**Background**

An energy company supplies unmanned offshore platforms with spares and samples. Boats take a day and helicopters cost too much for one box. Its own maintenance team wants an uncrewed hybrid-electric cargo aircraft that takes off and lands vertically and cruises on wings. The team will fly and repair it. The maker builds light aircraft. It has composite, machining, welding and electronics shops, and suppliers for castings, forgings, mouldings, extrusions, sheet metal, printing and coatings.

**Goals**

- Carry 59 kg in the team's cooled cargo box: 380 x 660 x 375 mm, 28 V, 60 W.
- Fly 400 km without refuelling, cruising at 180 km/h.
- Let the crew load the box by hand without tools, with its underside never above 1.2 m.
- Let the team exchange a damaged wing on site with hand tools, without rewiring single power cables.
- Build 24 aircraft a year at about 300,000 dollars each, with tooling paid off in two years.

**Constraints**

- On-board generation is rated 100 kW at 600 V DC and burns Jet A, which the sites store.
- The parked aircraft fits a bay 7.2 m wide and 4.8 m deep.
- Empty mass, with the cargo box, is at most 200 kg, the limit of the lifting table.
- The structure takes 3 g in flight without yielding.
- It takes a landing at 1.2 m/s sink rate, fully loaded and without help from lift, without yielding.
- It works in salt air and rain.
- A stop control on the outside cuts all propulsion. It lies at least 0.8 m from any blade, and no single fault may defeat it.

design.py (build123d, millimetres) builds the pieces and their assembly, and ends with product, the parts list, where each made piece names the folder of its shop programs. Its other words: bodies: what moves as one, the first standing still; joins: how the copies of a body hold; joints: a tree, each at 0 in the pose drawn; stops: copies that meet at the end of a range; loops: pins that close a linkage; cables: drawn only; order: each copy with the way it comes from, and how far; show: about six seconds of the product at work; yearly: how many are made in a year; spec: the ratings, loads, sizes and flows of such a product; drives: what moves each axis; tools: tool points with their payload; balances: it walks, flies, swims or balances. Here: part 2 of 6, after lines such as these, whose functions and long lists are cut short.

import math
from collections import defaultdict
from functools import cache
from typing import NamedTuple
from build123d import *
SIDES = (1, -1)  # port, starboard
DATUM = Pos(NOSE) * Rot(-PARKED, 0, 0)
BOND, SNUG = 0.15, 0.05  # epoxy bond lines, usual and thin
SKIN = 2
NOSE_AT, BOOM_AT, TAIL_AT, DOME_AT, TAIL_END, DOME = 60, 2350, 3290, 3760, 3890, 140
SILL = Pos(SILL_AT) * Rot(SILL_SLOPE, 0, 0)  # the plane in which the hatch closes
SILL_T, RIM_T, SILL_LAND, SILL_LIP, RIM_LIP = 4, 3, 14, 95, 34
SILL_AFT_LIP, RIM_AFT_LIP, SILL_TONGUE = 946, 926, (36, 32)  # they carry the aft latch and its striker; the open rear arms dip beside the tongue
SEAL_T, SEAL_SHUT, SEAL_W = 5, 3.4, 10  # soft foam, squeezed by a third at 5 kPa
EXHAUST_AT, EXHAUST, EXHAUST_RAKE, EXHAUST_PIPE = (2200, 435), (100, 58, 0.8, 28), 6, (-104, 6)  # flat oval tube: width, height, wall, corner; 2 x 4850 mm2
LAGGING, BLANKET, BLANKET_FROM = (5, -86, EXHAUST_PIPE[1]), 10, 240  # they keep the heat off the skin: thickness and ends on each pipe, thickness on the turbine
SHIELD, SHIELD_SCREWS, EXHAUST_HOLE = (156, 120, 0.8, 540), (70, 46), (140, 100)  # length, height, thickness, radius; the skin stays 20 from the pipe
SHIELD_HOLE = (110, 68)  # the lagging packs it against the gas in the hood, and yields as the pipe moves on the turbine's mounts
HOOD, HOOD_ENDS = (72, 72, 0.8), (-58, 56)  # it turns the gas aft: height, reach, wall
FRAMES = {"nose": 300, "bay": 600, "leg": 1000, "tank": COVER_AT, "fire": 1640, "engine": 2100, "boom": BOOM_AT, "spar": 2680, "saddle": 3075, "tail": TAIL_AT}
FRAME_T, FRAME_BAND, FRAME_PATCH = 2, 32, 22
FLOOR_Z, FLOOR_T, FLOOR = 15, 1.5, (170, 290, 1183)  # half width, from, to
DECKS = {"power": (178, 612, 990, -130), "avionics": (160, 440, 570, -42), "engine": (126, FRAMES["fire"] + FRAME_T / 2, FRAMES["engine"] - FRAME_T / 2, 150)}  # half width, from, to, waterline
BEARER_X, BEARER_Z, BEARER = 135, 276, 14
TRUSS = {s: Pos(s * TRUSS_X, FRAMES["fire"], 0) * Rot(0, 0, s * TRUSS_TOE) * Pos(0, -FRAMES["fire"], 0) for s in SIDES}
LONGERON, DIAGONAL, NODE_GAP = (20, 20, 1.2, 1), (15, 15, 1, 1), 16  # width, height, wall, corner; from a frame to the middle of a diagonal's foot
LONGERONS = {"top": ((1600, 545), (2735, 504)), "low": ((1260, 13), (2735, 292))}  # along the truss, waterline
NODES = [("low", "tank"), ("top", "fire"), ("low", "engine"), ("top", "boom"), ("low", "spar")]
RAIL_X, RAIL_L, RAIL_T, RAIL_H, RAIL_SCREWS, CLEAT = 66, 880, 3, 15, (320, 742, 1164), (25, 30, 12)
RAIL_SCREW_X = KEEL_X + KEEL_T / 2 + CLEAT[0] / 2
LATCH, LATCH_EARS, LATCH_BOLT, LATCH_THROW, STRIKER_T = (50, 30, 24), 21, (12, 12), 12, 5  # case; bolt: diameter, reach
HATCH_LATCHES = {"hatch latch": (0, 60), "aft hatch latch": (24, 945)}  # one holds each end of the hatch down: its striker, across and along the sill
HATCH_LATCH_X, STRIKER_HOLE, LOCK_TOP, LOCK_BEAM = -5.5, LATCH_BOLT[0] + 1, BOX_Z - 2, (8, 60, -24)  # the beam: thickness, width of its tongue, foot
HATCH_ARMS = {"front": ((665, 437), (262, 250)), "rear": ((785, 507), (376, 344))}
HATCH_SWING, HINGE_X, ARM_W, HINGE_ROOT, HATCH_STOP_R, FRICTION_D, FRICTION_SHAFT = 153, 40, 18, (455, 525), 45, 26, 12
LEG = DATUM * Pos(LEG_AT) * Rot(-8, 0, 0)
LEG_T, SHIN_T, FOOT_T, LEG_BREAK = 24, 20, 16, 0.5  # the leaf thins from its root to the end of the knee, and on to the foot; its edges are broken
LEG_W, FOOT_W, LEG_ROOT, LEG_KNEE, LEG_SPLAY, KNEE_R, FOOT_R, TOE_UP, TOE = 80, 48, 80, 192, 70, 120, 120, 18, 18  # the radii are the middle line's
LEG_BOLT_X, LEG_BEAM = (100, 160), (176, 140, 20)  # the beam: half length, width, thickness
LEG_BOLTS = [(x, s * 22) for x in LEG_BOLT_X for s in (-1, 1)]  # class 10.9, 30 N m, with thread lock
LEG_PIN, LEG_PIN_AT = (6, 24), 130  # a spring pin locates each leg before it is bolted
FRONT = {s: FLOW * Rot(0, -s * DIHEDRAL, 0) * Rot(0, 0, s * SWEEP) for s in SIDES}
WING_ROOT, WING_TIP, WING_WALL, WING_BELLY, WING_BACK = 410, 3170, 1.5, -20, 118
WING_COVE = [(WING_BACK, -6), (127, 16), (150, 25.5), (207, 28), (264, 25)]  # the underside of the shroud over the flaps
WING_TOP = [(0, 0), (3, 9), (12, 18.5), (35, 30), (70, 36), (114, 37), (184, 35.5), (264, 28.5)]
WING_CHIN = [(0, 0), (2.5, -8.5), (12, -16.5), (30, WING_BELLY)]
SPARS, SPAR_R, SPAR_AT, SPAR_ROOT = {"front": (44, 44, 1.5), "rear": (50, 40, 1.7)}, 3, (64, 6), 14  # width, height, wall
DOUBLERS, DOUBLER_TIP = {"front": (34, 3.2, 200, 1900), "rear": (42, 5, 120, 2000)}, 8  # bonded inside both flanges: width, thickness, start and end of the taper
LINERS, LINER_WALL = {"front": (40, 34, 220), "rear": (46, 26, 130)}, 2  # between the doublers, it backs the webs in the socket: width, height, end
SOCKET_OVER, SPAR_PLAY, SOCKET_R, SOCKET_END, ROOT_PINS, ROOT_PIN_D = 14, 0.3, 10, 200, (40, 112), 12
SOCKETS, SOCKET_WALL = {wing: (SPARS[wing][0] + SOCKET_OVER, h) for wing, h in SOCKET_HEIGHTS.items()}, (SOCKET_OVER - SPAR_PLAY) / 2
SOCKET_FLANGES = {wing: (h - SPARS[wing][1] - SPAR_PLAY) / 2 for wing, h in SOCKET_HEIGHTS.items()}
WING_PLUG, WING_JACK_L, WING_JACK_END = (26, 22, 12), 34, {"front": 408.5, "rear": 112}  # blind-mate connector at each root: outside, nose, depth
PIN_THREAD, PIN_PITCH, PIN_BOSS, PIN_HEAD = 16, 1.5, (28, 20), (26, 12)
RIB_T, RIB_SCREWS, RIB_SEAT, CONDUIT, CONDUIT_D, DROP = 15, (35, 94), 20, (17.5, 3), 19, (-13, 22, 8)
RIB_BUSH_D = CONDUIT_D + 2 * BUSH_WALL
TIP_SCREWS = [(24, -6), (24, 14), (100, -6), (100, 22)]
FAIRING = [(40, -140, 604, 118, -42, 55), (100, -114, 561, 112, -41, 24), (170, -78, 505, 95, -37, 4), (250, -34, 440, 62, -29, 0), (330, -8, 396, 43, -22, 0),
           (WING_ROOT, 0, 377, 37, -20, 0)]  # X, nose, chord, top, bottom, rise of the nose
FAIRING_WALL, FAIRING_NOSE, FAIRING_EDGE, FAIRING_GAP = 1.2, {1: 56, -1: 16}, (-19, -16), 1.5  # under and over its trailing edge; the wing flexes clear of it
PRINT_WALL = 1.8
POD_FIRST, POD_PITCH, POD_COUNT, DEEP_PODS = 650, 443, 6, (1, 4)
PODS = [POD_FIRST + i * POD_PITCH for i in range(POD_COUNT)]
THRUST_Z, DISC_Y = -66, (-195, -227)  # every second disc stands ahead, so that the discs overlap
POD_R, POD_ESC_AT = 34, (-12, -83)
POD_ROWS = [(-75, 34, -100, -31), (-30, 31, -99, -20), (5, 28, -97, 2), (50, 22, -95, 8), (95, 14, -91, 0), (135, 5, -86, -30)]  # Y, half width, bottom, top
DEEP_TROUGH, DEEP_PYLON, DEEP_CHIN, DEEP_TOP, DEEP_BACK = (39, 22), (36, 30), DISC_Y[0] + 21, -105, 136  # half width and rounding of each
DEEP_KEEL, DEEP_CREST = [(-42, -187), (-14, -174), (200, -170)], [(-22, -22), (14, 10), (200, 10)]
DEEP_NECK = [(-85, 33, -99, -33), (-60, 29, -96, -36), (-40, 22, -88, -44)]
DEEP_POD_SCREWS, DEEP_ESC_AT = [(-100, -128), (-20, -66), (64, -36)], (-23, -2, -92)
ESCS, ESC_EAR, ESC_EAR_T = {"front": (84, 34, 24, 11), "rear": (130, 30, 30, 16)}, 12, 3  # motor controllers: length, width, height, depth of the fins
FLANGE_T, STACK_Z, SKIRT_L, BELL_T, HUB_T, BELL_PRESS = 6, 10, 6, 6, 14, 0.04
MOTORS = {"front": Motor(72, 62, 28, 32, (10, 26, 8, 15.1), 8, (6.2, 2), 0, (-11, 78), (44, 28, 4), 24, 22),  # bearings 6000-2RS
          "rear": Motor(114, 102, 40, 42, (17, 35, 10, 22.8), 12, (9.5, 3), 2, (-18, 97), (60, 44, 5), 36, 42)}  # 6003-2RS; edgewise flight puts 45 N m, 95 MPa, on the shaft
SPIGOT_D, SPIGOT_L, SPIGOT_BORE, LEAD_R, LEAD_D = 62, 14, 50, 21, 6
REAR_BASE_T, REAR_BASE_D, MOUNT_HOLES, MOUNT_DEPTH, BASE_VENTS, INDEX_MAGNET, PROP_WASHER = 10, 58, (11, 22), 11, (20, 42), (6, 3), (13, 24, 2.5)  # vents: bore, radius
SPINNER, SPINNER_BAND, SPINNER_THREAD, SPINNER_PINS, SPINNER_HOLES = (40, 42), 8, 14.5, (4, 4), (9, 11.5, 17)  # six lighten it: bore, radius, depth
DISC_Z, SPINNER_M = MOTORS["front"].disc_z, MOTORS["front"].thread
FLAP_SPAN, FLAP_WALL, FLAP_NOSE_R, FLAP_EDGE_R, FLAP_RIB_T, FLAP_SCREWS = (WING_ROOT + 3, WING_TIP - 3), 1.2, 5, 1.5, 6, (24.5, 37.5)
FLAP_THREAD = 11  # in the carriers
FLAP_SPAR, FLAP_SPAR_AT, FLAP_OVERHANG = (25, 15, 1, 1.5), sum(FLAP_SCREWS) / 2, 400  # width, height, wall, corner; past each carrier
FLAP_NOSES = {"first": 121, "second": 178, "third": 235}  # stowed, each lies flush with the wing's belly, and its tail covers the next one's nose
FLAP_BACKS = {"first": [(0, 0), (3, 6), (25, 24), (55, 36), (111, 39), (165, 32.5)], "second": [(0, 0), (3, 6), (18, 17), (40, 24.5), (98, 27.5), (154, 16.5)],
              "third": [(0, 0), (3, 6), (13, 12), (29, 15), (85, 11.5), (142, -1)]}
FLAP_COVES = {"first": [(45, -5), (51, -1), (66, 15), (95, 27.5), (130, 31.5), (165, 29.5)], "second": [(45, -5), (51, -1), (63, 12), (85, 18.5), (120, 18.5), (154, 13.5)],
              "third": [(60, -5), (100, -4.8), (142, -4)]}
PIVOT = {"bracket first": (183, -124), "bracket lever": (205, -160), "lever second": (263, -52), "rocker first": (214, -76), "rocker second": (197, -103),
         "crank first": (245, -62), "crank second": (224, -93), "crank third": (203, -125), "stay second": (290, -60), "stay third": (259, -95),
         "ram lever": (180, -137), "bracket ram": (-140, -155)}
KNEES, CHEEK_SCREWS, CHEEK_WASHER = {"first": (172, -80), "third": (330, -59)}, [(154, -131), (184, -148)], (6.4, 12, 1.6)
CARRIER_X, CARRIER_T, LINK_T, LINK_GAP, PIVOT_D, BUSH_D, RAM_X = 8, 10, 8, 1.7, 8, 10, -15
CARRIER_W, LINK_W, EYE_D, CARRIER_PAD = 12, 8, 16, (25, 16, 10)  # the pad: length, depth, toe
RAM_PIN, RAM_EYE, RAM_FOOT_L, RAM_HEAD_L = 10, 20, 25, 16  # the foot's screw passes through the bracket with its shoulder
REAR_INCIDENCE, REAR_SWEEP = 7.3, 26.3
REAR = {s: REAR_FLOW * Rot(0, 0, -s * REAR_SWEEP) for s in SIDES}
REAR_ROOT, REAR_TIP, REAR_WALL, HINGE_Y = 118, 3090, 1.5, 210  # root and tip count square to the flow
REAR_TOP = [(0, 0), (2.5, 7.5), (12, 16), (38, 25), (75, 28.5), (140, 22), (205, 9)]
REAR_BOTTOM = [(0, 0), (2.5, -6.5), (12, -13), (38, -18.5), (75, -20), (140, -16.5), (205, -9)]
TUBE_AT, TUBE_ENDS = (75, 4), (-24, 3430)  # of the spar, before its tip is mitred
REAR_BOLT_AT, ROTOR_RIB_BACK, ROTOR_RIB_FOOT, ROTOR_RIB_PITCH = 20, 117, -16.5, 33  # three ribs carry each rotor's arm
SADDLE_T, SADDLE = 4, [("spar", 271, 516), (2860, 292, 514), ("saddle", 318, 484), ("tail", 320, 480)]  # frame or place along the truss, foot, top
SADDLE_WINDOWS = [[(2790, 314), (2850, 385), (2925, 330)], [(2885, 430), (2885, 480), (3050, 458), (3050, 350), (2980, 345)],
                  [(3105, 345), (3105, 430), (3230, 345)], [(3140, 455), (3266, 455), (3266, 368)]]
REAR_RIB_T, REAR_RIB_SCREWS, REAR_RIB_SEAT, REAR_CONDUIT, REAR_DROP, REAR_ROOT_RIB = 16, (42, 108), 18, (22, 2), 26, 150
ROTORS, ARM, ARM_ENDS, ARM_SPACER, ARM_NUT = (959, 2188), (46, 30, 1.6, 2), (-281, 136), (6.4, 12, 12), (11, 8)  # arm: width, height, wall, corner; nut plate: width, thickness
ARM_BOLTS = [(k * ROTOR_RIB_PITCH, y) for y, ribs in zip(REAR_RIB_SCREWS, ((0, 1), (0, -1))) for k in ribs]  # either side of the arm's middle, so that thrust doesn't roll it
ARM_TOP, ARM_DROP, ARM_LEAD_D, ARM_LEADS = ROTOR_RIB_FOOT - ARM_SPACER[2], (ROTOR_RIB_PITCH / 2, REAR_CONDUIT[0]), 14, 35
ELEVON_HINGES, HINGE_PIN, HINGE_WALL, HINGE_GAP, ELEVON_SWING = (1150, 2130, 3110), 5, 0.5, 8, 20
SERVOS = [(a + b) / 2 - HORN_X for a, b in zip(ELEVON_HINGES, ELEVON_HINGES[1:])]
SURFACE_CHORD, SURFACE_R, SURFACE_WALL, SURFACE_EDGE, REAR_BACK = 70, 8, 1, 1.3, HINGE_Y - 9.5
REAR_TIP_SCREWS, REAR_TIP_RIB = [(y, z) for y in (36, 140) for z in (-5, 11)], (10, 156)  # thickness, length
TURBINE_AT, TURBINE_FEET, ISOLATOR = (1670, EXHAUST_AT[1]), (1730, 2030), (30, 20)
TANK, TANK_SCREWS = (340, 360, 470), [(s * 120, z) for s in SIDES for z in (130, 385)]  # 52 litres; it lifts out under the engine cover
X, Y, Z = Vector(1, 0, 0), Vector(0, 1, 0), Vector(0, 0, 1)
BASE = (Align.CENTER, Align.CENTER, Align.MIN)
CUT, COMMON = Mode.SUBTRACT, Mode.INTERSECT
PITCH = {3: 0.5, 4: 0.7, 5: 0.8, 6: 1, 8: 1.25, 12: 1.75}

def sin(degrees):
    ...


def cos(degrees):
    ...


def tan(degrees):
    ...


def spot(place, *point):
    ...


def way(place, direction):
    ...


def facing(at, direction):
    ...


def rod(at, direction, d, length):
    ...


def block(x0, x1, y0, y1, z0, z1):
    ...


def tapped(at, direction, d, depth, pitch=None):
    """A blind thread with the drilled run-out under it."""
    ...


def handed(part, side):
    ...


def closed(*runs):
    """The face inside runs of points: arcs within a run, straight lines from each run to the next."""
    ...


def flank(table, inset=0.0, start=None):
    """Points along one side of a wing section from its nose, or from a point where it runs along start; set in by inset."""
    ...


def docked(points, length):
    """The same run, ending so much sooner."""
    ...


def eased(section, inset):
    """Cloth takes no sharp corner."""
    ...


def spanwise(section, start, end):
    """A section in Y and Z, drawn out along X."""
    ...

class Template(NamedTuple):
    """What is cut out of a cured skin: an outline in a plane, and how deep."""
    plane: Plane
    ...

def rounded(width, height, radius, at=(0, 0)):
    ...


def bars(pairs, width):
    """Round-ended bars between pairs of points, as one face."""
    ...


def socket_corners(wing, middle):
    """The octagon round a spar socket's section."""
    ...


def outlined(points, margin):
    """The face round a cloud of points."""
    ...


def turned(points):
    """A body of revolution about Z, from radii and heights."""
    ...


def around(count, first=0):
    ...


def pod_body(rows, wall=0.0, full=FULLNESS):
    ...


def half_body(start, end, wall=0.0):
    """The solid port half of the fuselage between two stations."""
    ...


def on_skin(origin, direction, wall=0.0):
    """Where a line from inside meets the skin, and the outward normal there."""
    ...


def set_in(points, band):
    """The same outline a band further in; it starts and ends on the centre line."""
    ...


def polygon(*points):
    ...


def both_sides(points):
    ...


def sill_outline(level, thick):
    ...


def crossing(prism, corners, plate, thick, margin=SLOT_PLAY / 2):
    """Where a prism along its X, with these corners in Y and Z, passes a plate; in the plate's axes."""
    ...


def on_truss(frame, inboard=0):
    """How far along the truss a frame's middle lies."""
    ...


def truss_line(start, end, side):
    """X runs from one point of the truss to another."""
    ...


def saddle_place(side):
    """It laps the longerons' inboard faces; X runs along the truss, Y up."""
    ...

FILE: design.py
@cache
def make_tank_floor():
    start, end = FRAMES["tank"] + FRAME_T / 2, FRAMES["tank"] + FRAME_T / 2 + TANK[1]
    with BuildPart() as floor:
        with BuildSketch():
            with Locations((0, (start + end) / 2)):
                RectangleRounded(2 * FLOOR[0], end - start, 6)
                with GridLocations(118, 115, 3, 3):
                    Circle(40, mode=CUT)
        extrude(amount=FLOOR_T)
    return floor.part


@cache
def make_cleat():
    with BuildPart() as cleat:
        Box(*CLEAT)
        Hole(2.5)  # M5
    return cleat.part


def rail_section():
    foot, web = RAIL_SCREW_X - RAIL_X + 9, RAIL_T
    return [(0, 0), (foot, 0), (foot, web), (web, web), (web, RAIL_H), (-12, RAIL_H), (-12, RAIL_H - web), (0, RAIL_H - web)]


@cache
def make_rail():
    """Its holes lie alike from both ends, so that it serves both sides."""
    with BuildPart() as rail:
        with BuildSketch(Plane.XZ):
            add(polygon(*rail_section()))
        extrude(amount=RAIL_L / 2, both=True)
        add([rod((RAIL_SCREW_X - RAIL_X, y - RAIL_SCREWS[1], 0), Z, 5.5, RAIL_T) for y in RAIL_SCREWS], mode=CUT)
    return rail.part


@cache
def make_bearer():
    start, end = DECKS["engine"][1:3]
    with BuildPart() as bar:
        add(block(-BEARER / 2, BEARER / 2, start, end, -BEARER / 2, BEARER / 2))
        add([rod((0, y, -BEARER), Z, 6, 2 * BEARER) for y in TURBINE_FEET], mode=CUT)  # M6
    return bar.part


def tube(d, wall, start, end):
    with BuildPart() as length:
        with BuildSketch(Plane.YZ.offset(start)):
            Circle(d / 2)
            Circle(d / 2 - wall, mode=CUT)
        extrude(amount=end - start)
    return length.part


@cache
def make_longeron(name):
    return box_tube(*LONGERON, 0, round(math.dist(*LONGERONS[name])))


def diagonal_feet(number):
    """The middles of its ends on the longerons' faces, and the ways in which those faces look."""
    feet = []
    for (name, frame), ahead in zip(NODES[number - 1:number + 1], SIDES):
        line, up = TRUSS[1].inverse() * truss_line(*LONGERONS[name], 1), 1 if name == "low" else -1
        start, along = spot(line, 0, 0, up * LONGERON[1] / 2), way(line, X)
        feet.append((start + along * (on_truss(frame) + ahead * NODE_GAP - start.Y) / along.Y, way(line, Z) * up))
    return feet


def diagonal_place(number, side):
    return truss_line(*((at.Y, at.Z) for at, _ in diagonal_feet(number)), side)


def diagonal_ends(number):
    local = diagonal_place(number, 1).inverse() * TRUSS[1]
    return [Plane(spot(local, at), z_dir=way(local, out) * s) for (at, out), s in zip(diagonal_feet(number), SIDES)]


@cache
def make_diagonal(number):
    with BuildPart() as diagonal:
        add(box_tube(*DIAGONAL, -50, 700))
        for plane, keep in zip(diagonal_ends(number), (Keep.TOP, Keep.BOTTOM)):
            split(bisect_by=plane, keep=keep)
    return diagonal.part


# ---------------------------------------------------------------- hatch
def sill_ring(level, thick, lip, aft_lip):
    edge = sill_outline(level, thick)
    with BuildSketch() as ring:
        add(both_sides(edge))
        add(both_sides(set_in(edge, SILL_LAND)) & polygon((-400, lip), (400, lip), (400, aft_lip), (-400, aft_lip)), mode=CUT)
        with Locations((0, SILL_LAND)):
            Rectangle(2 * HINGE_X + CARRIER_T, SILL_LIP - SILL_LAND, align=(Align.CENTER, Align.MIN))
    return ring.sketch


def latch_taps():
    return [(x + HATCH_LATCH_X - LATCH[0] / 2, y + s * LATCH_EARS) for x, y in HATCH_LATCHES.values() for s in SIDES]


@cache
def make_sill_ring():
    with BuildPart() as ring:
        with BuildSketch():
            add(sill_ring(-SILL_T / 2, SILL_T, SILL_LIP, SILL_AFT_LIP))
            with Locations((0, SILL_AFT_LIP)):
                Rectangle(*SILL_TONGUE, align=(Align.CENTER, Align.MAX))
            with Locations(*HATCH_LATCHES.values()):
                RectangleRounded(STRIKER_T + 4, 46, 2, mode=CUT)
            with Locations(latch_taps()):
                Circle(2, mode=CUT)  # M4
        extrude(amount=-SILL_T)
    return ring.part


@cache
def make_rim_ring():
    with BuildPart() as ring:
        with BuildSketch(Plane.XY.offset(SEAL_SHUT)):
            add(sill_ring(SEAL_SHUT + RIM_T / 2, RIM_T, RIM_LIP, RIM_AFT_LIP))
        extrude(amount=RIM_T)
    return ring.part


@cache
def make_hatch_seal():
    edge = set_in(sill_outline(-SILL_T / 2, SILL_T), 3)
    with BuildPart() as seal:
        with BuildSketch():
            add(both_sides(edge))
            add(both_sides(set_in(edge, SEAL_W)), mode=CUT)
        extrude(amount=SEAL_T)
    return seal.part


@cache
def make_striker():
    """Its origin is the middle of the latch's bolt, which bears on the foot of the hole."""
    reach = SEAL_SHUT + SILL_T + LATCH[2] / 2
    with BuildPart() as striker:
        with BuildSketch():
            add(closed([(-12, 0), (0, -12), (12, 0)], [(13, reach)], [(-13, reach)]))
            with Locations((0, (STRIKER_HOLE - LATCH_BOLT[0]) / 2 - 0.1)):
                Circle(STRIKER_HOLE / 2, mode=CUT)
        extrude(amount=STRIKER_T / 2, both=True)
    return striker.part


def link(web, thick, holes):
    """A plate with holes, given as diameter and places."""
    with BuildPart() as plate:
        with BuildSketch():
            add(web)
            for d, places in holes.items():
                with Locations(places):
                    Circle(d / 2, mode=CUT)
        extrude(amount=thick / 2, both=True)
    return plate.part


def hatch_stop():
    """The pin that the front arm lies on when the hatch is open."""
    root, end = (Vector(p) for p in HATCH_ARMS["front"])
    lean = math.degrees(math.asin((ARM_W + PIVOT_D) / 2 / HATCH_STOP_R))
    return tuple(root + (end - root).normalized().rotate(Axis.Z, -HATCH_SWING - lean) * HATCH_STOP_R)[:2]


@cache
def make_hinge_bracket():
    """It hangs on the leg frame, and by a strut on the aft end of the sill."""
    front, rear = HATCH_ARMS["front"][0], HATCH_ARMS["rear"][0]
    back, end = FRAMES["leg"] - FRAME_T / 2, sill_outline(-SILL_T / 2, SILL_T)[-3].Y - SILL_LAND / 2
    head, *under = (tuple(spot(SILL, 0, end + along, level))[1:] for along, level in ((0, -SILL_T), (-30, -SILL_T), (30, -SILL_T), (30, 30), (-30, 30)))
    web = bars([(front, rear), (rear, (back, HINGE_ROOT[1])), (front, (back, HINGE_ROOT[0]))], 16) + Face(Wire.make_circle(FRICTION_SHAFT, Plane((*front, 0))))
    web += bars([(head, (head[0] + 40, HINGE_ROOT[1] - 6))], 10) - polygon(*under)
    return link(web - polygon((back, 0), (back + 50, 0), (back + 50, 800), (back, 800)), CARRIER_T, {6: [rear, hatch_stop()], FRICTION_SHAFT: [front]})  # M6


@cache
def make_hatch_arm(name):
    root, end = HATCH_ARMS[name]
    if name == "rear":
        return link(bars([(root, end)], ARM_W), LINK_T, {BUSH_D: [root, end]})
    return link(bars([(root, end)], ARM_W) + Face(Wire.make_circle(FRICTION_D / 2 + 6, Plane((*root, 0)))), LINK_T, {BUSH_D: [end], FRICTION_D: [root]})


@cache
def make_spine():
    """It stands on the rim's lip and is bonded along the crown of the hatch."""
    front, rear = HATCH_ARMS["front"][1], HATCH_ARMS["rear"][1]
    foot = [tuple(spot(SILL, 0, s, SEAL_SHUT + RIM_T))[1:] for s in (SILL_LIP - 32, SILL_LIP - 6)]
    crown = [(y, on_skin((HINGE_X + CARRIER_T / 2, y, 100), Z, SKIN + BOND)[0].Z) for y in range(front[0] - 60, rear[0] + 70, 40)]
    post = polygon(*foot, (front[0] + 11, front[1]), (front[0] - 11, front[1]))
    return link(closed(crown, [(rear[0] + 6, rear[1] - 13)], [(front[0] + 9, front[1] - 11)], [(front[0] - 11, front[1] - 11)]) + post, CARRIER_T, {6: [front, rear]})  # M6

# ---------------------------------------------------------------- legs
def leg_straight():
    """The length between knee and foot at which the foot's aft edge stands on the floor."""
    depth = spot(LEG, 0, FOOT_W / 2 - LEG_BREAK, 0).Z / way(LEG, Z).Z
    bends = (KNEE_R + FOOT_R) * (1 - cos(LEG_SPLAY)) + FOOT_T / 2
    return (depth - bends) / sin(LEG_SPLAY)


def leg_runs():
    """The ends of root, shin and toe on the middle line, in side view."""
    down, up = (Vector(cos(angle), sin(angle)) for angle in (-LEG_SPLAY, TOE_UP))
    bend, hip = Vector(sin(LEG_SPLAY), cos(LEG_SPLAY) - 1), X * LEG_KNEE
    knee = hip + bend * KNEE_R
    ankle = knee + down * leg_straight()
    ball = ankle + (bend + Vector(sin(TOE_UP), 1 - cos(TOE_UP))) * FOOT_R
    return (X * LEG_ROOT, hip), (knee, ankle), (ball, ball + up * TOE)


def leg_outline():
    """The corners of the side view, each with its radius: out along the underside, and back along the top."""
    outline = []
    for s in reversed(SIDES):
        flats = [[end + Z.cross(b - a).normalized() * s * thick / 2 for end, thick in zip((a, b), thicks)]
                 for (a, b), thicks in zip(leg_runs(), ((LEG_T, LEG_T), (SHIN_T, FOOT_T), (FOOT_T, FOOT_T)))]
        root, shin, toe = (Axis(a, b - a) for a, b in flats)
        knee, heel = (root.intersect(shin), KNEE_R + s * (LEG_T + SHIN_T) / 4), (shin.intersect(toe), FOOT_R - s * FOOT_T / 2)
        outline += [(flats[0][0], 0), knee, heel, (flats[-1][1], 0)][::-s]
    return outline


@cache
def make_leg():
    (_, (knee, ankle), _), shin = leg_runs(), leg_straight()
    down = (ankle - knee).normalized()
    edge = [(-shin, LEG_W / 2), (0, LEG_W / 2), (shin, FOOT_W / 2), (2 * shin, FOOT_W / 2)]
    with BuildPart() as leg:
        with BuildSketch(Plane.XZ) as side:
            Polygon(*(corner for corner, _ in leg_outline()), align=None)
            for corner, radius in leg_outline():
                if radius:
                    fillet(side.vertices().sort_by_distance(corner)[0], radius)
        extrude(amount=LEG_W, both=True)
        with BuildSketch(Plane((knee.X, 0, knee.Y), (down.X, 0, down.Y), (-down.Y, 0, down.X))):
            Polygon(*((x, -y) for x, y in edge), *edge[::-1], align=None)
        extrude(amount=shin, both=True, mode=COMMON)
        flanks = leg.faces().filter_by(lambda face: abs(face.normal_at().Y) > 0.9)
        ends = leg.faces().sort_by(SortBy.AREA)[:2].edges().filter_by(Axis.Y)
        chamfer([*ends, *(e for e in flanks.edges() if sum(e in face.edges() for face in flanks) == 1)], LEG_BREAK)
        add([rod((x, y, -LEG_T), Z, 8, 2 * LEG_T) for x, y in LEG_BOLTS], mode=CUT)  # M8
        add(rod((LEG_PIN_AT, 0, -LEG_T), Z, LEG_PIN[0], 2 * LEG_T), mode=CUT)
    return leg.part


@cache
def make_leg_beam():
    """Its front edge is flush with the legs'; behind, it narrows from the inner bolts to their width."""
    half, width, thick = LEG_BEAM
    edge = [(half, -LEG_W / 2), (half, LEG_W / 2), (LEG_BOLT_X[0], width - LEG_W / 2)]
    with BuildPart() as beam:
        with BuildSketch():
            Polygon(*edge, *((-x, y) for x, y in edge[::-1]), align=None)
            with Locations([(s * x, y) for s in SIDES for x, y in LEG_BOLTS]):
                Circle(4.5, mode=CUT)
            with Locations([(s * LEG_PIN_AT, 0) for s in SIDES]):
                Circle(LEG_PIN[0] / 2, mode=CUT)
        extrude(amount=thick)
    return beam.part


# ---------------------------------------------------------------- exhaust
def exhaust_place(side):
    """On the skin, with X along the pipe and Z up."""
    at, _ = on_skin((0, *EXHAUST_AT), X * side)
    return Location(Plane(at, Vector(side * cos(EXHAUST_RAKE), sin(EXHAUST_RAKE), 0), Z))


def shield_place(side):
    """On the skin: Z outward, X aft."""
    at, out = on_skin((0, *EXHAUST_AT), X * side)
    return Location(Plane(at + out * (BOND + SNUG), Y - out * out.Y, out))


def shield_holes():
    """On the shield's inner face, Z outward."""
    (along, across), radius = SHIELD_SCREWS, SHIELD[3]
    return [Pos(a * along, 0, -radius) * Rot(b * math.degrees(across / radius), 0, 0) * Pos(0, 0, radius) for a in SIDES for b in SIDES]


def shield_screws(side):
    return [shield_place(side) * at for at in shield_holes()]


def exhaust_room(over, start, end):
    """Along X, so much larger all round than the pipe."""
    width, height, _, corner = EXHAUST
    return spanwise(rounded(width + 2 * over, height + 2 * over, corner + over), start, end)


@cache
def make_exhaust_pipe():
    with BuildPart() as pipe:
        add(box_tube(*EXHAUST, *EXHAUST_PIPE))
        add(rod((EXHAUST_PIPE[0] + 10, 0, 0), Z, 5.5, EXHAUST[1]), mode=CUT)
    return pipe.part


def hood_body(inset=0.0, beyond=0):
    """On the shield, Z outward and X aft: a round-topped channel that curves down to the skin at its front."""
    (height, reach, _), (front, back) = HOOD, HOOD_ENDS
    r, bend = height / 2 - inset, front + reach
    profile = Plane.YZ.offset(bend) * closed([(-r, 0)], [(r, 0)], [(r, reach - height / 2), (0, reach - inset), (-r, reach - height / 2)])
    with BuildPart() as body:
        revolve(profile, Axis((bend, 0, 0), -Y), 90)
        extrude(profile, back + beyond - bend, X)
        extrude(body.faces().sort_by(Axis.Z)[0], 4)
    return body.part


@cache
def make_exhaust_hood():
    _, _, thick, radius = SHIELD
    with BuildPart() as hood:
        add(hood_body())
        add(hood_body(HOOD[2]), mode=CUT)
        add(rod((-SHIELD[0], 0, -radius), X, 2 * (radius + thick), 2 * SHIELD[0]), mode=CUT)
    return hood.part


@cache
def make_lagging():
    thick, start, end = LAGGING
    with BuildPart() as sleeve:
        add(exhaust_room(thick, start, end))
        add(exhaust_room(0, start, end), mode=CUT)
    return sleeve.part


@cache
def make_heat_shield():
    length, height, thick, radius = SHIELD
    half = math.degrees(height / 2 / (radius + thick / 2))
    with BuildPart() as shield:
        with BuildSketch(Plane.YZ):
            add(closed(*([(r * sin(a * s), r * cos(a * s) - radius) for a in (-half, 0, half)] for r, s in ((radius, 1), (radius + thick, -1)))))
        extrude(amount=length / 2, both=True)
        with BuildSketch():
            SlotOverall(*SHIELD_HOLE)
        extrude(amount=10, both=True, mode=CUT)
        add([at * rod((0, 0, -2), Z, 4.5, 4) for at in shield_holes()], mode=CUT)
    return shield.part


# ---------------------------------------------------------------- front wing
def wing_section(inset=0.0, back=None):
    """All that lies under the top skin, as far aft as back."""
    top, chin = flank(WING_TOP, inset), flank(WING_CHIN, inset)
    section = closed(top, [(top[-1].X, WING_BELLY + inset)], chin[::-1])
    return section & polygon((-50, -50), (back, -50), (back, 50), (-50, 50)) if back else section


def rib_stations():
    return [x + CARRIER_X * (i in DEEP_PODS) for i, x in enumerate(PODS)]


def wing_holes():
    """Drilled in the skin: the place inside, the way out and the bore."""
    holes = [((x, y, SPAR_AT[1]), out, d) for x in rib_stations() for y in RIB_SCREWS for out, d in ((Z, 11), (-Z, 6.6))]
    return holes + [((x + DROP[0], DROP[1], 0), -Z, DROP[2]) for x in PODS] + [((PODS[i] + RAM_X - 9, DROP[1], 0), -Z, 5) for i in DEEP_PODS]


def wing_skin_section(inset=0.0):
    """Wing box and shroud are one closed cell."""
    top, cove = (docked(side, inset) for side in (flank(WING_TOP, inset), flank(WING_COVE, -inset)))
    return eased(closed(top, cove[::-1], [(WING_BACK - inset, WING_BELLY + inset)], flank(WING_CHIN, inset)[::-1]), inset)


@cache
def make_wing_skin(side):
    """A closed cell with its cloth at 45 degrees: about 3900 N m2 in torsion, on top of the spar's 3100."""
    with BuildPart() as skin:
        with BuildSketch(Plane.YZ.offset(WING_ROOT)):
            add(wing_skin_section())
            add(wing_skin_section(WING_WALL), mode=CUT)
        extrude(amount=WING_TIP - WING_ROOT)
        add([rod(at, out, d, 40) for at, out, d in wing_holes()], mode=CUT)
    return handed(skin.part, side)


def box_tube(width, height, wall, radius, start, end, flange=None):
    with BuildPart() as length:
        with BuildSketch(Plane.YZ.offset(start)):
            RectangleRounded(width, height, radius)
            RectangleRounded(width - 2 * wall, height - 2 * (flange or wall), max(radius - wall, 0.5), mode=CUT)
        extrude(amount=end - start)
    return length.part


def upright(x, d):
    return rod((x, 0, -50), Z, d, 100)


@cache
def make_wing_spar():
    with BuildPart() as spar:
        add(box_tube(*SPARS["front"], SPAR_R, SPAR_ROOT, WING_TIP))
        add([upright(x, ROOT_PIN_D) for x in ROOT_PINS], mode=CUT)
    return spar.part


def doubler_holes(wing):
    """Its root, and the bore and places that clear the spar's pins or bolt."""
    return (SPAR_ROOT, ROOT_PIN_D + 0.5, ROOT_PINS) if wing == "front" else (TUBE_ENDS[0], 9, [REAR_BOLT_AT])


@cache
def make_doubler(wing):
    (start, d, holes), (width, thick, taper, end) = doubler_holes(wing), DOUBLERS[wing]
    edge = [(start, width / 2), (taper, width / 2), (end, DOUBLER_TIP / 2)]
    return link(polygon(*edge, *((x, -y) for x, y in edge[::-1])), thick, {d: [(x, 0) for x in holes]})


@cache
def make_root_liner(wing):
    (start, d, holes), (width, height, end) = doubler_holes(wing), LINERS[wing]
    with BuildPart() as liner:
        add(box_tube(width, height, LINER_WALL, SPAR_R, start, end))
        add([upright(x, d) for x in holes], mode=CUT)
    return liner.part


def centre_plane(frame):
    """The aircraft's centre plane as seen from a port frame."""
    return Plane(spot(frame.inverse(), 0, frame.position.Y, frame.position.Z), z_dir=way(frame.inverse(), X))


def socket_tube(wing, start, end):
    return box_tube(*SOCKETS[wing], SOCKET_WALL, SOCKET_R, start, end, SOCKET_FLANGES[wing])


@cache
def make_spar_socket(side):
    with BuildPart() as socket:
        add(socket_tube("front", -30, SOCKET_END))
        split(bisect_by=centre_plane(FRONT[1] * Pos(0, *SPAR_AT)), keep=Keep.TOP)
        add([upright(x, ROOT_PIN_D) for x in ROOT_PINS], mode=CUT)
    return handed(socket.part, side)


@cache
def make_pin_boss():
    d, height = PIN_BOSS
    with BuildPart() as boss:
        Cylinder(d / 2, height, align=BASE)
        Hole(PIN_THREAD / 2)  # M16 x 1.5
    return boss.part


def wing_pin_profile():
    (head, height), thread, r, crest = PIN_HEAD, PIN_BOSS[1] - 1, ROOT_PIN_D / 2 - 0.02, PIN_THREAD / 2
    end = -PIN_BOSS[1] - SOCKETS["front"][1] - 2
    return [(0, end), (r - 1, end), (r, end + 2), (r, -thread), (crest - 1.2, -thread), (crest, 1.2 - thread), (crest, -3), (crest - 1.1, -3), (crest - 1.1, 0), (head / 2, 0), (head / 2, height), (0, height)]


@cache
def make_wing_pin():
    """Its head bears on Z = 0."""
    head, height = PIN_HEAD
    with BuildPart() as pin:
        add(turned(wing_pin_profile()))
        add(rod((0, -head, height / 2), Y, 6, 2 * head), mode=CUT)  # for a tommy bar and locking wire
    return pin.part


def on_spar(section, wing):
    width, height, _ = SPARS[wing]
    with BuildSketch() as blank:
        add(section)
        with Locations(SPAR_AT if wing == "front" else TUBE_AT):
            RectangleRounded(width + 2 * BOND, height + 2 * BOND, SPAR_R + BOND, mode=CUT)
    return blank.sketch


def rib_blank():
    return on_spar(wing_section(WING_WALL + BOND, WING_BACK - WING_WALL - BOND), "front")


def bolted_rib(blank, conduit, screws, seat):
    with BuildPart() as rib:
        with BuildSketch():
            add(blank)
            with Locations(conduit):
                Circle(RIB_BUSH_D / 2, mode=CUT)
        extrude(amount=RIB_T / 2, both=True)
        add([rod((y, 40, 0), -Y, d, depth) for y in screws for d, depth in ((6.6, 80), (11, 40 - seat))], mode=CUT)
    return rib.part


@cache
def make_wing_rib():
    return bolted_rib(rib_blank(), CONDUIT, RIB_SCREWS, RIB_SEAT)


@cache
def make_tip_rib():
    return link(rib_blank(), RIB_T, {5: TIP_SCREWS})  # M5


@cache
def fairing_body(inset=0.0):
    sections, (under, over) = [], FAIRING_EDGE
    for x, nose, chord, top, bottom, rise in FAIRING:
        upper = [(0, 0), (chord * 0.03, top * 0.6 - 4), (chord * 0.12, top * 0.93 - 1), (chord * 0.3, top), (chord * 0.65, top * 0.62 + 6), (chord, over)]
        lower = [(0, 0), (chord * 0.02, bottom * 0.68), (chord * 0.09, bottom), (chord * 0.3, bottom), (chord * 0.62, (2 * bottom + under) / 3), (chord, under)]
        sides = [[(x, nose + p.X, p.Y + rise * (1 - p.X / chord)) for p in docked(flank(table, inset), inset)] for table in (upper, lower)]
        curve = Edge.make_spline(sides[0][::-1] + sides[1][1:], parameters=[-100, -83, -66, -49, -33, -24, -15, -10, -6, -3, 0, 2, 4, 7, 11, 21, 31, 46, 62, 81, 100])
        sections.append(Wire([curve, Edge.make_line(curve @ 1, curve @ 0)]))
    return Solid.make_loft(sections).split(Plane.YZ.offset(WING_ROOT - FAIRING_GAP - inset), Keep.BOTTOM)


@cache
def fairing_templates():
    """Its edge is cut to the fuselage from above, from below and from the front; the spar passes its end wall."""
    fuselage, templates = FRONT[1].inverse() * DATUM * half_body(NOSE_AT, 950), []
    seams = [fairing_body(inset).cut(fuselage).faces().sort_by(Axis.X)[0].edges().sort_by(SortBy.LENGTH)[-1] for inset in (0, FAIRING_WALL)]
    outer, inner = (seam.positions([i / 240 for i in range(241)]) for seam in seams)
    nose = min(outer, key=lambda p: p.Y)
    chord = Plane(nose, X, X.cross((outer[0] + outer[-1]) / 2 - nose))
    outer, inner = ([chord.to_local_coords(p) for p in points] for points in (outer, inner))
    tail = max(outer[0].X, outer[-1].X) + 1, outer[0].Y + 2
    for points, up in ((outer, 1), (inner, -1)):
        edge = sorted(((p.X, p.Y) for p in points if p.Z * up >= 0 and p.Y > FAIRING_NOSE[up] / 2), key=lambda p: p[1])
        outline = polygon(*edge, tail, (-1200, tail[1] + 600), (-1200, edge[0][1]))
        templates.append(Template(chord, outline.split(Plane((0, FAIRING_NOSE[up], 0), z_dir=Y)), up * 200))
    edge = sorted(((p.X, p.Z) for p in inner if p.Y < FAIRING_NOSE[1 if p.Z > 0 else -1] + 10), key=lambda p: p[1])
    front = Plane(chord.from_local_coords((0, FAIRING_NOSE[1] + 1, 0)), X, -chord.y_dir)
    templates.append(Template(front, polygon(*edge, (edge[-1][0], 200), (-500, 300), (-500, -60), (edge[0][0] - 40, -60)), 160))
    width, height, _ = SPARS["front"]
    return [*templates, Template(Plane.YZ.offset(WING_ROOT), rounded(width + 2 * FAIRING_GAP, height + 2 * FAIRING_GAP, SPAR_R + FAIRING_GAP, SPAR_AT), -6)]


@cache
def make_root_fairing(side):
    with BuildPart() as fairing:
        add(fairing_body())
        add(fairing_body(FAIRING_WALL), mode=CUT)
        for template in fairing_templates():
            add(template.room, mode=CUT)
        add(rod((WING_ROOT, *CONDUIT), -X, WING_PLUG[0] + 2 * BOND, 6), mode=CUT)
    return handed(fairing.part, side)


# ---------------------------------------------------------------- pods
def esc_screws(kind):
    return [Vector(s * (ESCS[kind][0] + ESC_EAR) / 2, 0, 0) for s in SIDES]


def esc_seat(place):
    """The block that a controller sits in, and what is cut from it; Z points out of the pod."""
    length, width = ESCS["front"][:2]
    half = length / 2 + ESC_EAR + 0.5
    cuts = [block(-half, half, -width / 2 - 0.5, width / 2 + 0.5, 0, 40), block(-length / 2 + 4, length / 2 - 4, -12, 12, -20, 0)]
    cuts += [rod(at, -Z, 2.9, 12) for at in esc_screws("front")]
    return place * block(-half - 2, half + 2, -width / 2 - 2.5, width / 2 + 2.5, -13, 40), [place * cut for cut in cuts]


def belly_esc():
    return Location(Plane((0, *POD_ESC_AT), Y, -Z))


def side_esc(at):
    return Location(Plane(at, Y, -X))


def front_motor_place(long):
    return Pos(0, DISC_Y[long] + DISC_Z, THRUST_Z) * Rot(90, 0, 0)


def spigot_screws():
    """In the motor's frame."""
    return [turn * facing((POD_R - 0.5, 0, -SPIGOT_L / 2), X) for turn in around(3, 90)]


def nacelle(long, rows, wall=0.0):
    face = DISC_Y[long] + DISC_Z
    front = [(face + (rows[0][0] - face) * i / 4, POD_R, THRUST_Z - POD_R, THRUST_Z + POD_R) for i in range(4)]
    body = pod_body(front + rows, wall, 0)
    return body.split(Plane((0, face + SPIGOT_L + 6, 0), z_dir=Y)) if wall else body


def motor_socket(long):
    motor = front_motor_place(long)
    cuts = [turned([(0, 1), (SPIGOT_D / 2 + 0.7, 1), (SPIGOT_D / 2 + 0.7, 0), (SPIGOT_D / 2 + 0.15, -0.6), (SPIGOT_D / 2 + 0.15, -SPIGOT_L - 1), (SPIGOT_D / 2 - 3, -SPIGOT_L - 4),
                    (SPIGOT_D / 2 - 3, -SPIGOT_L - 8), (0, -SPIGOT_L - 8)])]
    cuts += [screw * cut for screw in spigot_screws() for cut in (rod((0, 0, -5), Z, 4.5, 10), rod((0, 0, 0), Z, 8.5, 5))]
    return [motor * cut for cut in cuts]


def wing_room():
    """What a pod leaves free for the wing: it bears on the belly and clears the nose."""
    return Solid.extrude((Plane.YZ.offset(-60) * Pos(0, 0.3) * wing_section(-0.3)).face(), X * 120)


@cache
def make_pod(long):
    outside = nacelle(long, POD_ROWS)
    seat, pocket = esc_seat(belly_esc())
    solid = [seat, block(-50, 50, -6, 200, WING_BELLY - 3, 50), block(-50, 50, WING_BACK, 200, -120, 50), *(rod((0, y, WING_BELLY - 18), Z, 16, 20) for y in RIB_SCREWS)]
    with BuildPart() as pod:
        add(outside)
        add(nacelle(long, POD_ROWS, PRINT_WALL).cut(*solid), mode=CUT)
        add([rod((0, y, WING_BELLY + 5), -Z, 7, 19) for y in RIB_SCREWS], mode=CUT)  # M6 inserts
        add([wing_room(), *pocket, *motor_socket(long)], mode=CUT)
        add([rod((s * DROP[0], DROP[1], 0), -Z, DROP[2], 30) for s in SIDES], mode=CUT)
    return pod.part


def slab(corners, half, radius, wall):
    """A side outline with flat flanks, rounded all round."""
    with BuildPart() as body:
        with BuildSketch(Plane.YZ) as side:
            add(polygon(*corners))
            fillet(side.vertices(), radius + 4)
            if wall:
                offset(amount=-wall)
        extrude(amount=half - wall, both=True)
        fillet([edge for flat in body.faces().filter_by(Axis.X) for edge in flat.edges()], radius - wall)
    return body.part


def deep_bodies(long, wall=0.0):
    """Trough, pylon and nacelle."""
    face, end = DISC_Y[long] + DISC_Z, DEEP_KEEL[-1][0]
    trough = [(DEEP_CHIN, DEEP_TOP), (DEEP_CHIN, DEEP_KEEL[0][1]), *DEEP_KEEL, (end, DEEP_TOP)]
    pylon = [(DEEP_CHIN + 32, DEEP_TOP - 60), (face + 40, THRUST_Z + POD_R - 6), *DEEP_CREST, (end, DEEP_TOP - 60)]
    return [slab(trough, *DEEP_TROUGH, wall), slab(pylon, *DEEP_PYLON, wall), nacelle(long, DEEP_NECK, wall)]


@cache
def make_deep_pod(long, side):
    """Its flat-bottomed trough covers the flap ram and its bracket."""
    seat, pocket = esc_seat(side_esc(DEEP_ESC_AT))
    face = CARRIER_X + CARRIER_T / 2
    solid = [seat, *(rod((face, y, z), X, 16, 40) for y, z in DEEP_POD_SCREWS)]
    outside, rooms = deep_bodies(long), deep_bodies(long, PRINT_WALL)
    with BuildPart() as pod:
        for body in outside:
            add(body)
        for room in rooms:
            add(room.cut(*solid), mode=CUT)
        add([block(-50, 50, DEEP_BACK, 300, -200, 50), block(-50, 50, WING_BACK - 6, 300, WING_BELLY - 4, 50)], mode=CUT)
        add([wing_room(), *pocket, *motor_socket(long), rod((*DROP[:2], 0), -Z, DROP[2], -DEEP_ESC_AT[2])], mode=CUT)
        add([rod((face + start, y, z), X, d, 50) for y, z in DEEP_POD_SCREWS for start, d in ((-1, 5.5), (7, 9.5))], mode=CUT)
    return handed(pod.part, side)


# ---------------------------------------------------------------- motors, inside
def motor_base_profile(kind):
    m = MOTORS[kind]
    r, seat, width, stem, top = m.outside / 2, m.seat, m.bearing[2], m.stem / 2, m.stem_top
    recess, boss, foot = (SPIGOT_BORE / 2, SPIGOT_D / 2, -SPIGOT_L) if kind == "front" else (seat + 2, REAR_BASE_D / 2, -REAR_BASE_T)
    back = [(recess, 0), (recess, foot), (boss - 0.5, foot), (boss, foot + 0.5), (boss, 0), (r, 0)]
    front = [(r, FLANGE_T), (stem + 1.5, FLANGE_T), (stem + 1.5, STACK_Z), (stem - 0.03, STACK_Z), (stem - 0.03, top - 0.5), (stem - 0.53, top)]
    bore = [(seat + 0.4, top), (seat, top - 0.4), (seat, top - width), (seat - 2, top - width), (seat - 2, width), (seat, width), (seat, 0.4), (seat + 0.4, 0)]
    return back + front + bore


def mount_holes():
    return [Vector(a * MOUNT_HOLES[0], b * MOUNT_HOLES[1], 0) for a in SIDES for b in SIDES]


def base_vents():
    """The rotor draws air through them and the stator; the leads come in by the aft one."""
    return [spot(turn, BASE_VENTS[1], 0, 0) for turn in around(8, 90)]


@cache
def make_motor_base(kind):
    with BuildPart() as base:
        add(turned(motor_base_profile(kind)))
        if kind == "front":
            add(rod((0, LEAD_R, 0), Z, LEAD_D, FLANGE_T), mode=CUT)  # the lead is potted here with silicone
            add([screw * rod((0, 0, 0), -Z, 4, 12) for screw in spigot_screws()], mode=CUT)  # M4
        else:
            add([rod(at, Z, BASE_VENTS[0], FLANGE_T) for at in base_vents()], mode=CUT)
            add([tapped(at - Z * REAR_BASE_T, Z, 5, MOUNT_DEPTH) for at in mount_holes()], mode=CUT)  # M5
    return base.part


def bell_profile(kind):
    m = MOTORS[kind]
    r, bore, low, skirt = m.outside / 2, m.bearing[0] / 2, m.bell_z, m.bell_z - SKIRT_L
    return [(bore, low), (r - 4, low), (r - 4, skirt), (r - 2.43, skirt), (r - 2.03, skirt + 0.4), (r - 2.03, low), (r, low), (r, m.hub_z - 3), (r - 3, m.hub_z), (bore, m.hub_z)]


def bell_vents(kind):
    """Their diameter and places."""
    inner, outer = MOTORS[kind].hub[0] / 2 + 1, MOTORS[kind].outside / 2 - 5
    return min(outer - inner, 20), [spot(turn, (inner + outer) / 2, 0, 0) for turn in around(6 if kind == "front" else 10)]


def hub_holes(kind):
    return [spot(turn, MOTORS[kind].hub[1] / 2, 0, 0) for turn in around(2, 90)]


@cache
def make_motor_bell(kind):
    m, (d, vents) = MOTORS[kind], bell_vents(kind)
    with BuildPart() as bell:
        add(turned(bell_profile(kind)))
        add([rod(at, Z, d, m.hub_z) for at in vents] + [rod(at, Z, m.hub[2], m.hub_z) for at in hub_holes(kind)], mode=CUT)  # vents, hub threads
    return bell.part


def shaft_profile(kind):
    """The bell is pressed on, so that it holds the shaft while the nuts are run on; no nut stands over a relief."""
    m = MOTORS[kind]
    (low, high), (relief, width), thread, lead = m.ends, m.relief, m.thread / 2, round(0.7 * PITCH[m.thread], 1)
    journal, tight, r = (m.bearing[0] / 2 + over for over in (0.003, BELL_PRESS / 2, -0.005))  # k5 in the bearings
    foot, top = width - m.washer, m.hub_top - 0.5
    inner = [(thread - lead, low), (thread, low + lead), (thread, foot - width), (relief / 2, foot - width), (relief / 2, foot), (journal - 0.4, foot), (journal, foot + 0.4), (journal, m.stem_top), (m.collar / 2, m.stem_top)]
    outer = [(m.collar / 2, m.bell_z), (tight, m.bell_z), (tight, m.hub_z - 1), (r, m.hub_z), (r, top - 0.4), (r - 0.4, top), (relief / 2, top), (relief / 2, top + width), (thread, top + width), (thread, high - lead), (thread - lead, high)]
    return inner, outer


@cache
def make_motor_shaft(kind):
    (low, high), (inner, outer) = MOTORS[kind].ends, shaft_profile(kind)
    with BuildPart() as shaft:
        add(turned([(0, low), *inner, *outer, (0, high)]))
        if kind == "rear":
            add(rod((0, 0, low), Z, INDEX_MAGNET[0] + 0.1, INDEX_MAGNET[1]), mode=CUT)
    return shaft.part


def spinner_curve():
    d, length = SPINNER
    return [(d / 2, SPINNER_BAND), (d * 0.41, length * 0.59), (d * 0.16, length * 0.93), (d * 0.088, length * 0.982), (0, length)]


def spinner_pins():
    """Holes for a pin spanner, DIN 1810 B 40-42."""
    return [turn * facing((SPINNER[0] / 2, 0, SPINNER_BAND / 2), X) for turn in around(2, 30)]


@cache
def make_spinner():
    """It is also the propeller's nut; two screws in the hub carry the torque."""
    (bore, radius, depth), (pin, reach) = SPINNER_HOLES, SPINNER_PINS
    with BuildPart() as spinner:
        revolve(Plane.XZ * closed([(0, 0)], [(SPINNER[0] / 2, 0)], spinner_curve()), Axis.Z)
        add(tapped((0, 0, 0), Z, SPINNER_M, SPINNER_THREAD), mode=CUT)
        add([turn * Pos(radius, 0, 0) * turned([(0, 0), (bore / 2, 0), (bore / 2, depth), (0, depth + 0.3 * bore)]) for turn in around(6)], mode=CUT)
        add([place * turned([(0, 1), (pin / 2, 1), (pin / 2, -reach), (0, -reach - 0.3 * pin)]) for place in spinner_pins()], mode=CUT)
    return spinner.part


# ---------------------------------------------------------------- flaps and their linkage
def flap_section(name, inset=0.0):
    """From its nose."""
    r = FLAP_NOSE_R
    back, cove = (docked(side, FLAP_EDGE_R) for side in (flank(FLAP_BACKS[name], inset), flank(FLAP_COVES[name], inset, (1, 0))))
    edge = [back[-1], (back[-1] + cove[-1] + (back[-1] - cove[-1]).cross(Z)) / 2, cove[-1]]
    return closed(back, edge, cove[::-1], [(r - (r - inset) * sin(a), (inset - r) * cos(a)) for a in (0, 45, 90)])


def flap_holes():
    return [(PODS[i] + CARRIER_X, y) for i in DEEP_PODS for y in FLAP_SCREWS]


@cache
def make_flap(name, side):
    """Its tip is moulded shut, and a rib closes its root."""
    root, tip = FLAP_SPAN
    with BuildPart() as flap:
        add(spanwise(flap_section(name), root, tip))
        add(spanwise(flap_section(name, FLAP_WALL), root, tip - FLAP_WALL), mode=CUT)
        add([rod((x, y, 0), out, d, 40) for x, y in flap_holes() for out, d in ((-Z, 5.5), (Z, 9))], mode=CUT)
    return handed(flap.part, side)


@cache
def make_flap_rib(name):
    reach = FLAP_BACKS[name][-1][0] - 25
    return link(flap_section(name, FLAP_WALL + BOND) & polygon((0, -50), (reach, -50), (reach, 50), (0, 50)), FLAP_RIB_T, {4: [(FLAP_SPAR_AT, 2)]})  # vent


def flap_spar_ends():
    return flap_holes()[0][0] - FLAP_OVERHANG, flap_holes()[-1][0] + FLAP_OVERHANG


@cache
def make_flap_spar():
    """Turned end for end, it serves the other side."""
    with BuildPart() as spar:
        add(box_tube(*FLAP_SPAR, *flap_spar_ends()))
        add([rod((x, y - FLAP_SPAR_AT, 0), out, d, FLAP_SPAR[1]) for x, y in flap_holes() for out, d in ((-Z, 5.5), (Z, 9))], mode=CUT)
    return spar.part


def flap_nose(name):
    return FLAP_NOSES[name], WING_BELLY + FLAP_NOSE_R


def pivots(name):
    return [at for pair, at in PIVOT.items() if name in pair.split()]

def boned(chains, width, eyes):
    """Slim shanks along chains of points, with an eye round each pin."""
    with BuildSketch() as web:
        add(bars([pair for chain in chains for pair in zip(chain, chain[1:])], width))
        with Locations(eyes):
            Circle(EYE_D / 2)
    return web.sketch


def carrier_screws(name):
    return [(FLAP_NOSES[name] + y, WING_BELLY - SNUG, 0) for y in FLAP_SCREWS]


def carrier_web(name):
    (length, depth, toe), y, P = CARRIER_PAD, FLAP_NOSES[name] + FLAP_SPAR_AT, PIVOT
    seat = y, WING_BELLY - depth / 2 - 1
    pad = Pos(y - length / 2, WING_BELLY - SNUG) * polygon((-toe, 0), (length, 0), (length, -depth), (0, -depth), (-toe, -2))
    arms = {"first": [(seat, KNEES["first"], P["bracket first"]), (KNEES["first"], P["rocker first"], P["crank first"])],
            "second": [(seat, P["lever second"], P["stay second"], P["crank second"], P["rocker second"])],
            "third": [(seat, KNEES["third"], P["stay third"], P["crank third"])]}[name]
    return boned(arms, CARRIER_W, pivots(name)) + pad


@cache
def make_carrier(name):
    with BuildPart() as carrier:
        add(link(carrier_web(name), CARRIER_T, {6: pivots(name)}))  # M6
        add([tapped(at, -Y, 5, FLAP_THREAD) for at in carrier_screws(name)], mode=CUT)
    return carrier.part


def bracket_web():
    ram, lever = PIVOT["bracket ram"], PIVOT["bracket lever"]
    front, back = ((y, WING_BELLY - 12) for y in (RIB_SCREWS[0], RIB_SCREWS[1] - 2))
    chain = [front, *DEEP_POD_SCREWS[1::-1], ram, lever, CHEEK_SCREWS[0], back]
    pad = polygon((RIB_SCREWS[0] - 9, WING_BELLY), (RIB_SCREWS[1] + 8, WING_BELLY), (RIB_SCREWS[1] + 8, WING_BELLY - 24), (RIB_SCREWS[0] - 9, WING_BELLY - 24))
    return boned([chain], CARRIER_W + 2, [lever, *CHEEK_SCREWS]) + pad + Face(Wire.make_circle(RAM_EYE / 2 + 2, Plane((*ram, 0))))


@cache
def make_flap_bracket():
    with BuildPart() as bracket:
        add(link(bracket_web(), CARRIER_T, {6: CHEEK_SCREWS, 5: DEEP_POD_SCREWS, PIVOT_D: [PIVOT["bracket lever"]], RAM_PIN: [PIVOT["bracket ram"]]}))  # M6, M5
        add([tapped((y, WING_BELLY, 0), -Y, 6, 12) for y in RIB_SCREWS], mode=CUT)
    return bracket.part


@cache
def make_flap_cheek():
    """Screwed to the bracket, it holds the first flap's hinge."""
    eyes = [PIVOT["bracket first"], *CHEEK_SCREWS]
    return link(bars(list(zip(eyes, eyes[1:] + eyes)), EYE_D) + polygon(*eyes), LINK_T, {BUSH_D: eyes[:1], 6.2: CHEEK_SCREWS})


def link_web(name):
    eyes = pivots(name)
    return boned([eyes + eyes[:1] * (name == "lever")], CARRIER_W if name == "crank" else LINK_W, eyes)


@cache
def make_flap_link(name):
    ram = PIVOT["ram lever"]
    return link(link_web(name), LINK_T, {BUSH_D: [at for at in pivots(name) if at != ram], **({8: [ram]} if name == "lever" else {})})  # bushes, M8


# ---------------------------------------------------------------- rear wing
def rear_section(inset=0.0):
    top, bottom, back = flank(REAR_TOP, inset), flank(REAR_BOTTOM, inset), REAR_BACK - inset
    return (closed(top, bottom[::-1]) & polygon((-1, -50), (back, -50), (back, 50), (-1, 50))).face()


def streamwise(x):
    """The plane along the flow at x from the centre, in the port wing's frame; Z points outboard."""
    out = Vector(cos(REAR_SWEEP), sin(REAR_SWEEP), 0)
    return Plane(out * x, z_dir=out)


def rotor_rib_stations():
    return [x + k * ROTOR_RIB_PITCH for x in ROTORS for k in (-1, 0, 1)]


def rear_rib_stations():
    return sorted((REAR_ROOT_RIB, *rotor_rib_stations(), *SERVOS, *ELEVON_HINGES))


def rear_skin_holes():
    """The place inside, the way out and the bore."""
    holes = [((x, y, 0), out, d) for x in SERVOS for y in REAR_RIB_SCREWS for out, d in ((Z, 9), (-Z, 5.5))]
    holes += [((x + u, y, 0), out, d) for x in ROTORS for u, y in ARM_BOLTS for out, d in ((Z, 11), (-Z, ARM_SPACER[1] + 1))]
    holes += [((x + REAR_DROP, REAR_CONDUIT[0], 0), -Z, 8) for x in SERVOS] + [((x + ARM_DROP[0], ARM_DROP[1], 0), -Z, ARM_LEAD_D) for x in ROTORS]
    return holes + [((x, HINGE_Y - 25, 0), Y, 5.5) for x in ELEVON_HINGES]


@cache
def make_rear_skin(side):
    """A closed cell with its cloth at 45 degrees: about 6000 N m2 in torsion, on top of the spar's 3600."""
    with BuildPart() as skin:
        with BuildSketch(Plane.YZ.offset(-100)):
            add(eased(rear_section(), 0) - eased(rear_section(REAR_WALL), REAR_WALL))
        extrude(amount=3700)
        split(bisect_by=streamwise(REAR_ROOT), keep=Keep.TOP)
        split(bisect_by=streamwise(REAR_TIP), keep=Keep.BOTTOM)
        add([rod(at, out, d, 40) for at, out, d in rear_skin_holes()], mode=CUT)
    return handed(skin.part, side)


def rear_spar_tip():
    tip = streamwise(REAR_TIP - BOND)
    return Plane(tip.origin - Vector(0, *TUBE_AT), z_dir=tip.z_dir)


@cache
def make_rear_spar():
    with BuildPart() as spar:
        add(box_tube(*SPARS["rear"], SPAR_R, *TUBE_ENDS))
        split(bisect_by=rear_spar_tip(), keep=Keep.BOTTOM)
        add(upright(REAR_BOLT_AT, 8.2), mode=CUT)
    return spar.part


def rear_socket_ends():
    """It reaches from the centre plane to the root of the skin."""
    mouth = streamwise(REAR_ROOT - 1)
    return centre_plane(REAR[1] * Pos(0, *TUBE_AT)), Plane(mouth.origin - Vector(0, *TUBE_AT), z_dir=mouth.z_dir)


@cache
def make_rear_socket(side):
    with BuildPart() as socket:
        add(socket_tube("rear", -80, 150))
        for plane, keep in zip(rear_socket_ends(), (Keep.TOP, Keep.BOTTOM)):
            split(bisect_by=plane, keep=keep)
        add([rod((REAR_BOLT_AT, 0, 0), out, d, 50) for out, d in ((Z, 8.2), (-Z, 8))], mode=CUT)  # M8 underneath
    return handed(socket.part, side)


@cache
def make_saddle():
    """It carries a rear socket, and the truss on to the tail frame; drawn like the keel."""
    place, inboard = DATUM * saddle_place(1), LONGERON[0] / 2
    ends = {"spar": on_truss("spar", inboard + SADDLE_T) + FRAME_T / 2, "saddle": on_truss("saddle", inboard) - FRAME_T, "tail": on_truss("tail", inboard) - FRAME_T / 2}
    rows = [(ends.get(at, at), foot, top) for at, foot, top in SADDLE]
    axis = place.inverse() * REAR[1] * Pos(0, *REAR_CONDUIT)
    along = way(axis, X)
    jack, lean = axis.position - along * axis.position.Z / along.Z, Z.get_angle(along)
    with BuildPart() as saddle:
        with BuildSketch():
            add(polygon(*((y, foot) for y, foot, _ in rows), *((y, top) for y, _, top in rows[::-1])))
            add(crossing(REAR[1], socket_corners("rear", TUBE_AT), place, SADDLE_T, BOND), mode=CUT)
            with Locations((jack.X, jack.Y)):
                SlotOverall(WING_PLUG[0] / cos(lean) + SADDLE_T * tan(lean) + 2 * SNUG, WING_PLUG[0] + 2 * SNUG, rotation=math.degrees(math.atan(along.Y / along.X)), mode=CUT)
            add([outlined(corners, 8) for corners in SADDLE_WINDOWS], mode=CUT)
        extrude(amount=SADDLE_T / 2, both=True)
    return saddle.part


@cache
def make_rotor_rib():
    """The arm's spacers bear on a flat round each bolt."""
    foot, (ahead, behind) = ROTOR_RIB_FOOT, (y + s * (ARM_SPACER[1] / 2 + 1) for y, s in zip(REAR_RIB_SCREWS, SIDES))
    keel = (TUBE_AT[0], foot - (TUBE_AT[0] - ahead) * tan(12))
    section = rear_section(REAR_WALL + BOND) & polygon((0, foot), (ahead, foot), keel, (behind, foot), (ROTOR_RIB_BACK, foot), (ROTOR_RIB_BACK, 50), (0, 50))
    return bolted_rib(on_spar(section, "rear"), REAR_CONDUIT, REAR_RIB_SCREWS, REAR_RIB_SEAT)


@cache
def make_rear_rib():
    back = REAR_BACK - REAR_WALL - BOND
    with BuildPart() as rib:
        with BuildSketch():
            add(on_spar(rear_section(REAR_WALL + BOND), "rear"))
            for at, d in ((REAR_CONDUIT, CONDUIT_D), ((132, 3), 28), ((163, 2), 21)):
                with Locations(at):
                    Circle(d / 2, mode=CUT)
        extrude(amount=REAR_RIB_T / 2, both=True)
        add([rod((y, 40, 0), -Y, d, depth) for y in REAR_RIB_SCREWS for d, depth in ((5.5, 80), (9, 40 - REAR_RIB_SEAT))], mode=CUT)
        add(rod((back, 0, 0), -X, 6, 14), mode=CUT)  # M5 insert
    return rib.part


def rear_tip_face():
    """Of the port wing, from its leading edge: X aft, Y up and Z outboard."""
    out = streamwise(REAR_TIP).z_dir
    return Location(Plane((REAR_TIP / cos(REAR_SWEEP), 0, 0), Z.cross(out), out))


def raked_section(inset, start, end, length):
    """The plate that fits in the rear wing between two depths from its tip's face, as far aft as length."""
    sides = flank(REAR_TOP, inset), flank(REAR_BOTTOM, inset)[::-1]
    depth = lambda p: start + (end - start) * (0.5 + (p.X - TUBE_AT[0]) / 70)
    section = closed(*([(p.X / cos(REAR_SWEEP) - depth(p) * tan(REAR_SWEEP), p.Y) for p in side] for side in sides))
    return section & polygon((12, -50), (length, -50), (length, 50), (12, 50))


@cache
def make_rear_tip_rib():
    (thick, length), (width, height, _) = REAR_TIP_RIB, SPARS["rear"]
    middle = TUBE_AT[0] / cos(REAR_SWEEP) + thick / 2 * tan(REAR_SWEEP), TUBE_AT[1]
    window = rounded(width / cos(REAR_SWEEP) + thick * tan(REAR_SWEEP) + 2 * BOND, height + 2 * BOND, SPAR_R + BOND, middle)
    return link(raked_section(REAR_WALL + BOND, -thick, 0, length) - window, thick, {5: REAR_TIP_SCREWS})  # M5


def wedge(radius, chord, edge):
    """A round nose about the origin, and straight flanks to the trailing edge."""
    lean = math.degrees(math.asin((radius - edge) / chord))
    x, y = radius * sin(lean), radius * cos(lean)
    return closed([(x, y), (-radius, 0), (x, -y)], [(chord, -edge)], [(chord, edge)])


def surface_section(inset=0.0, reach=SURFACE_CHORD):
    """Of elevons, ruddervators and rudder, about the hinge line."""
    section = wedge(SURFACE_R - inset, SURFACE_CHORD - inset, SURFACE_EDGE - inset)
    return section & polygon((-20, -20), (reach, -20), (reach, 20), (-20, 20)) if reach < SURFACE_CHORD else section
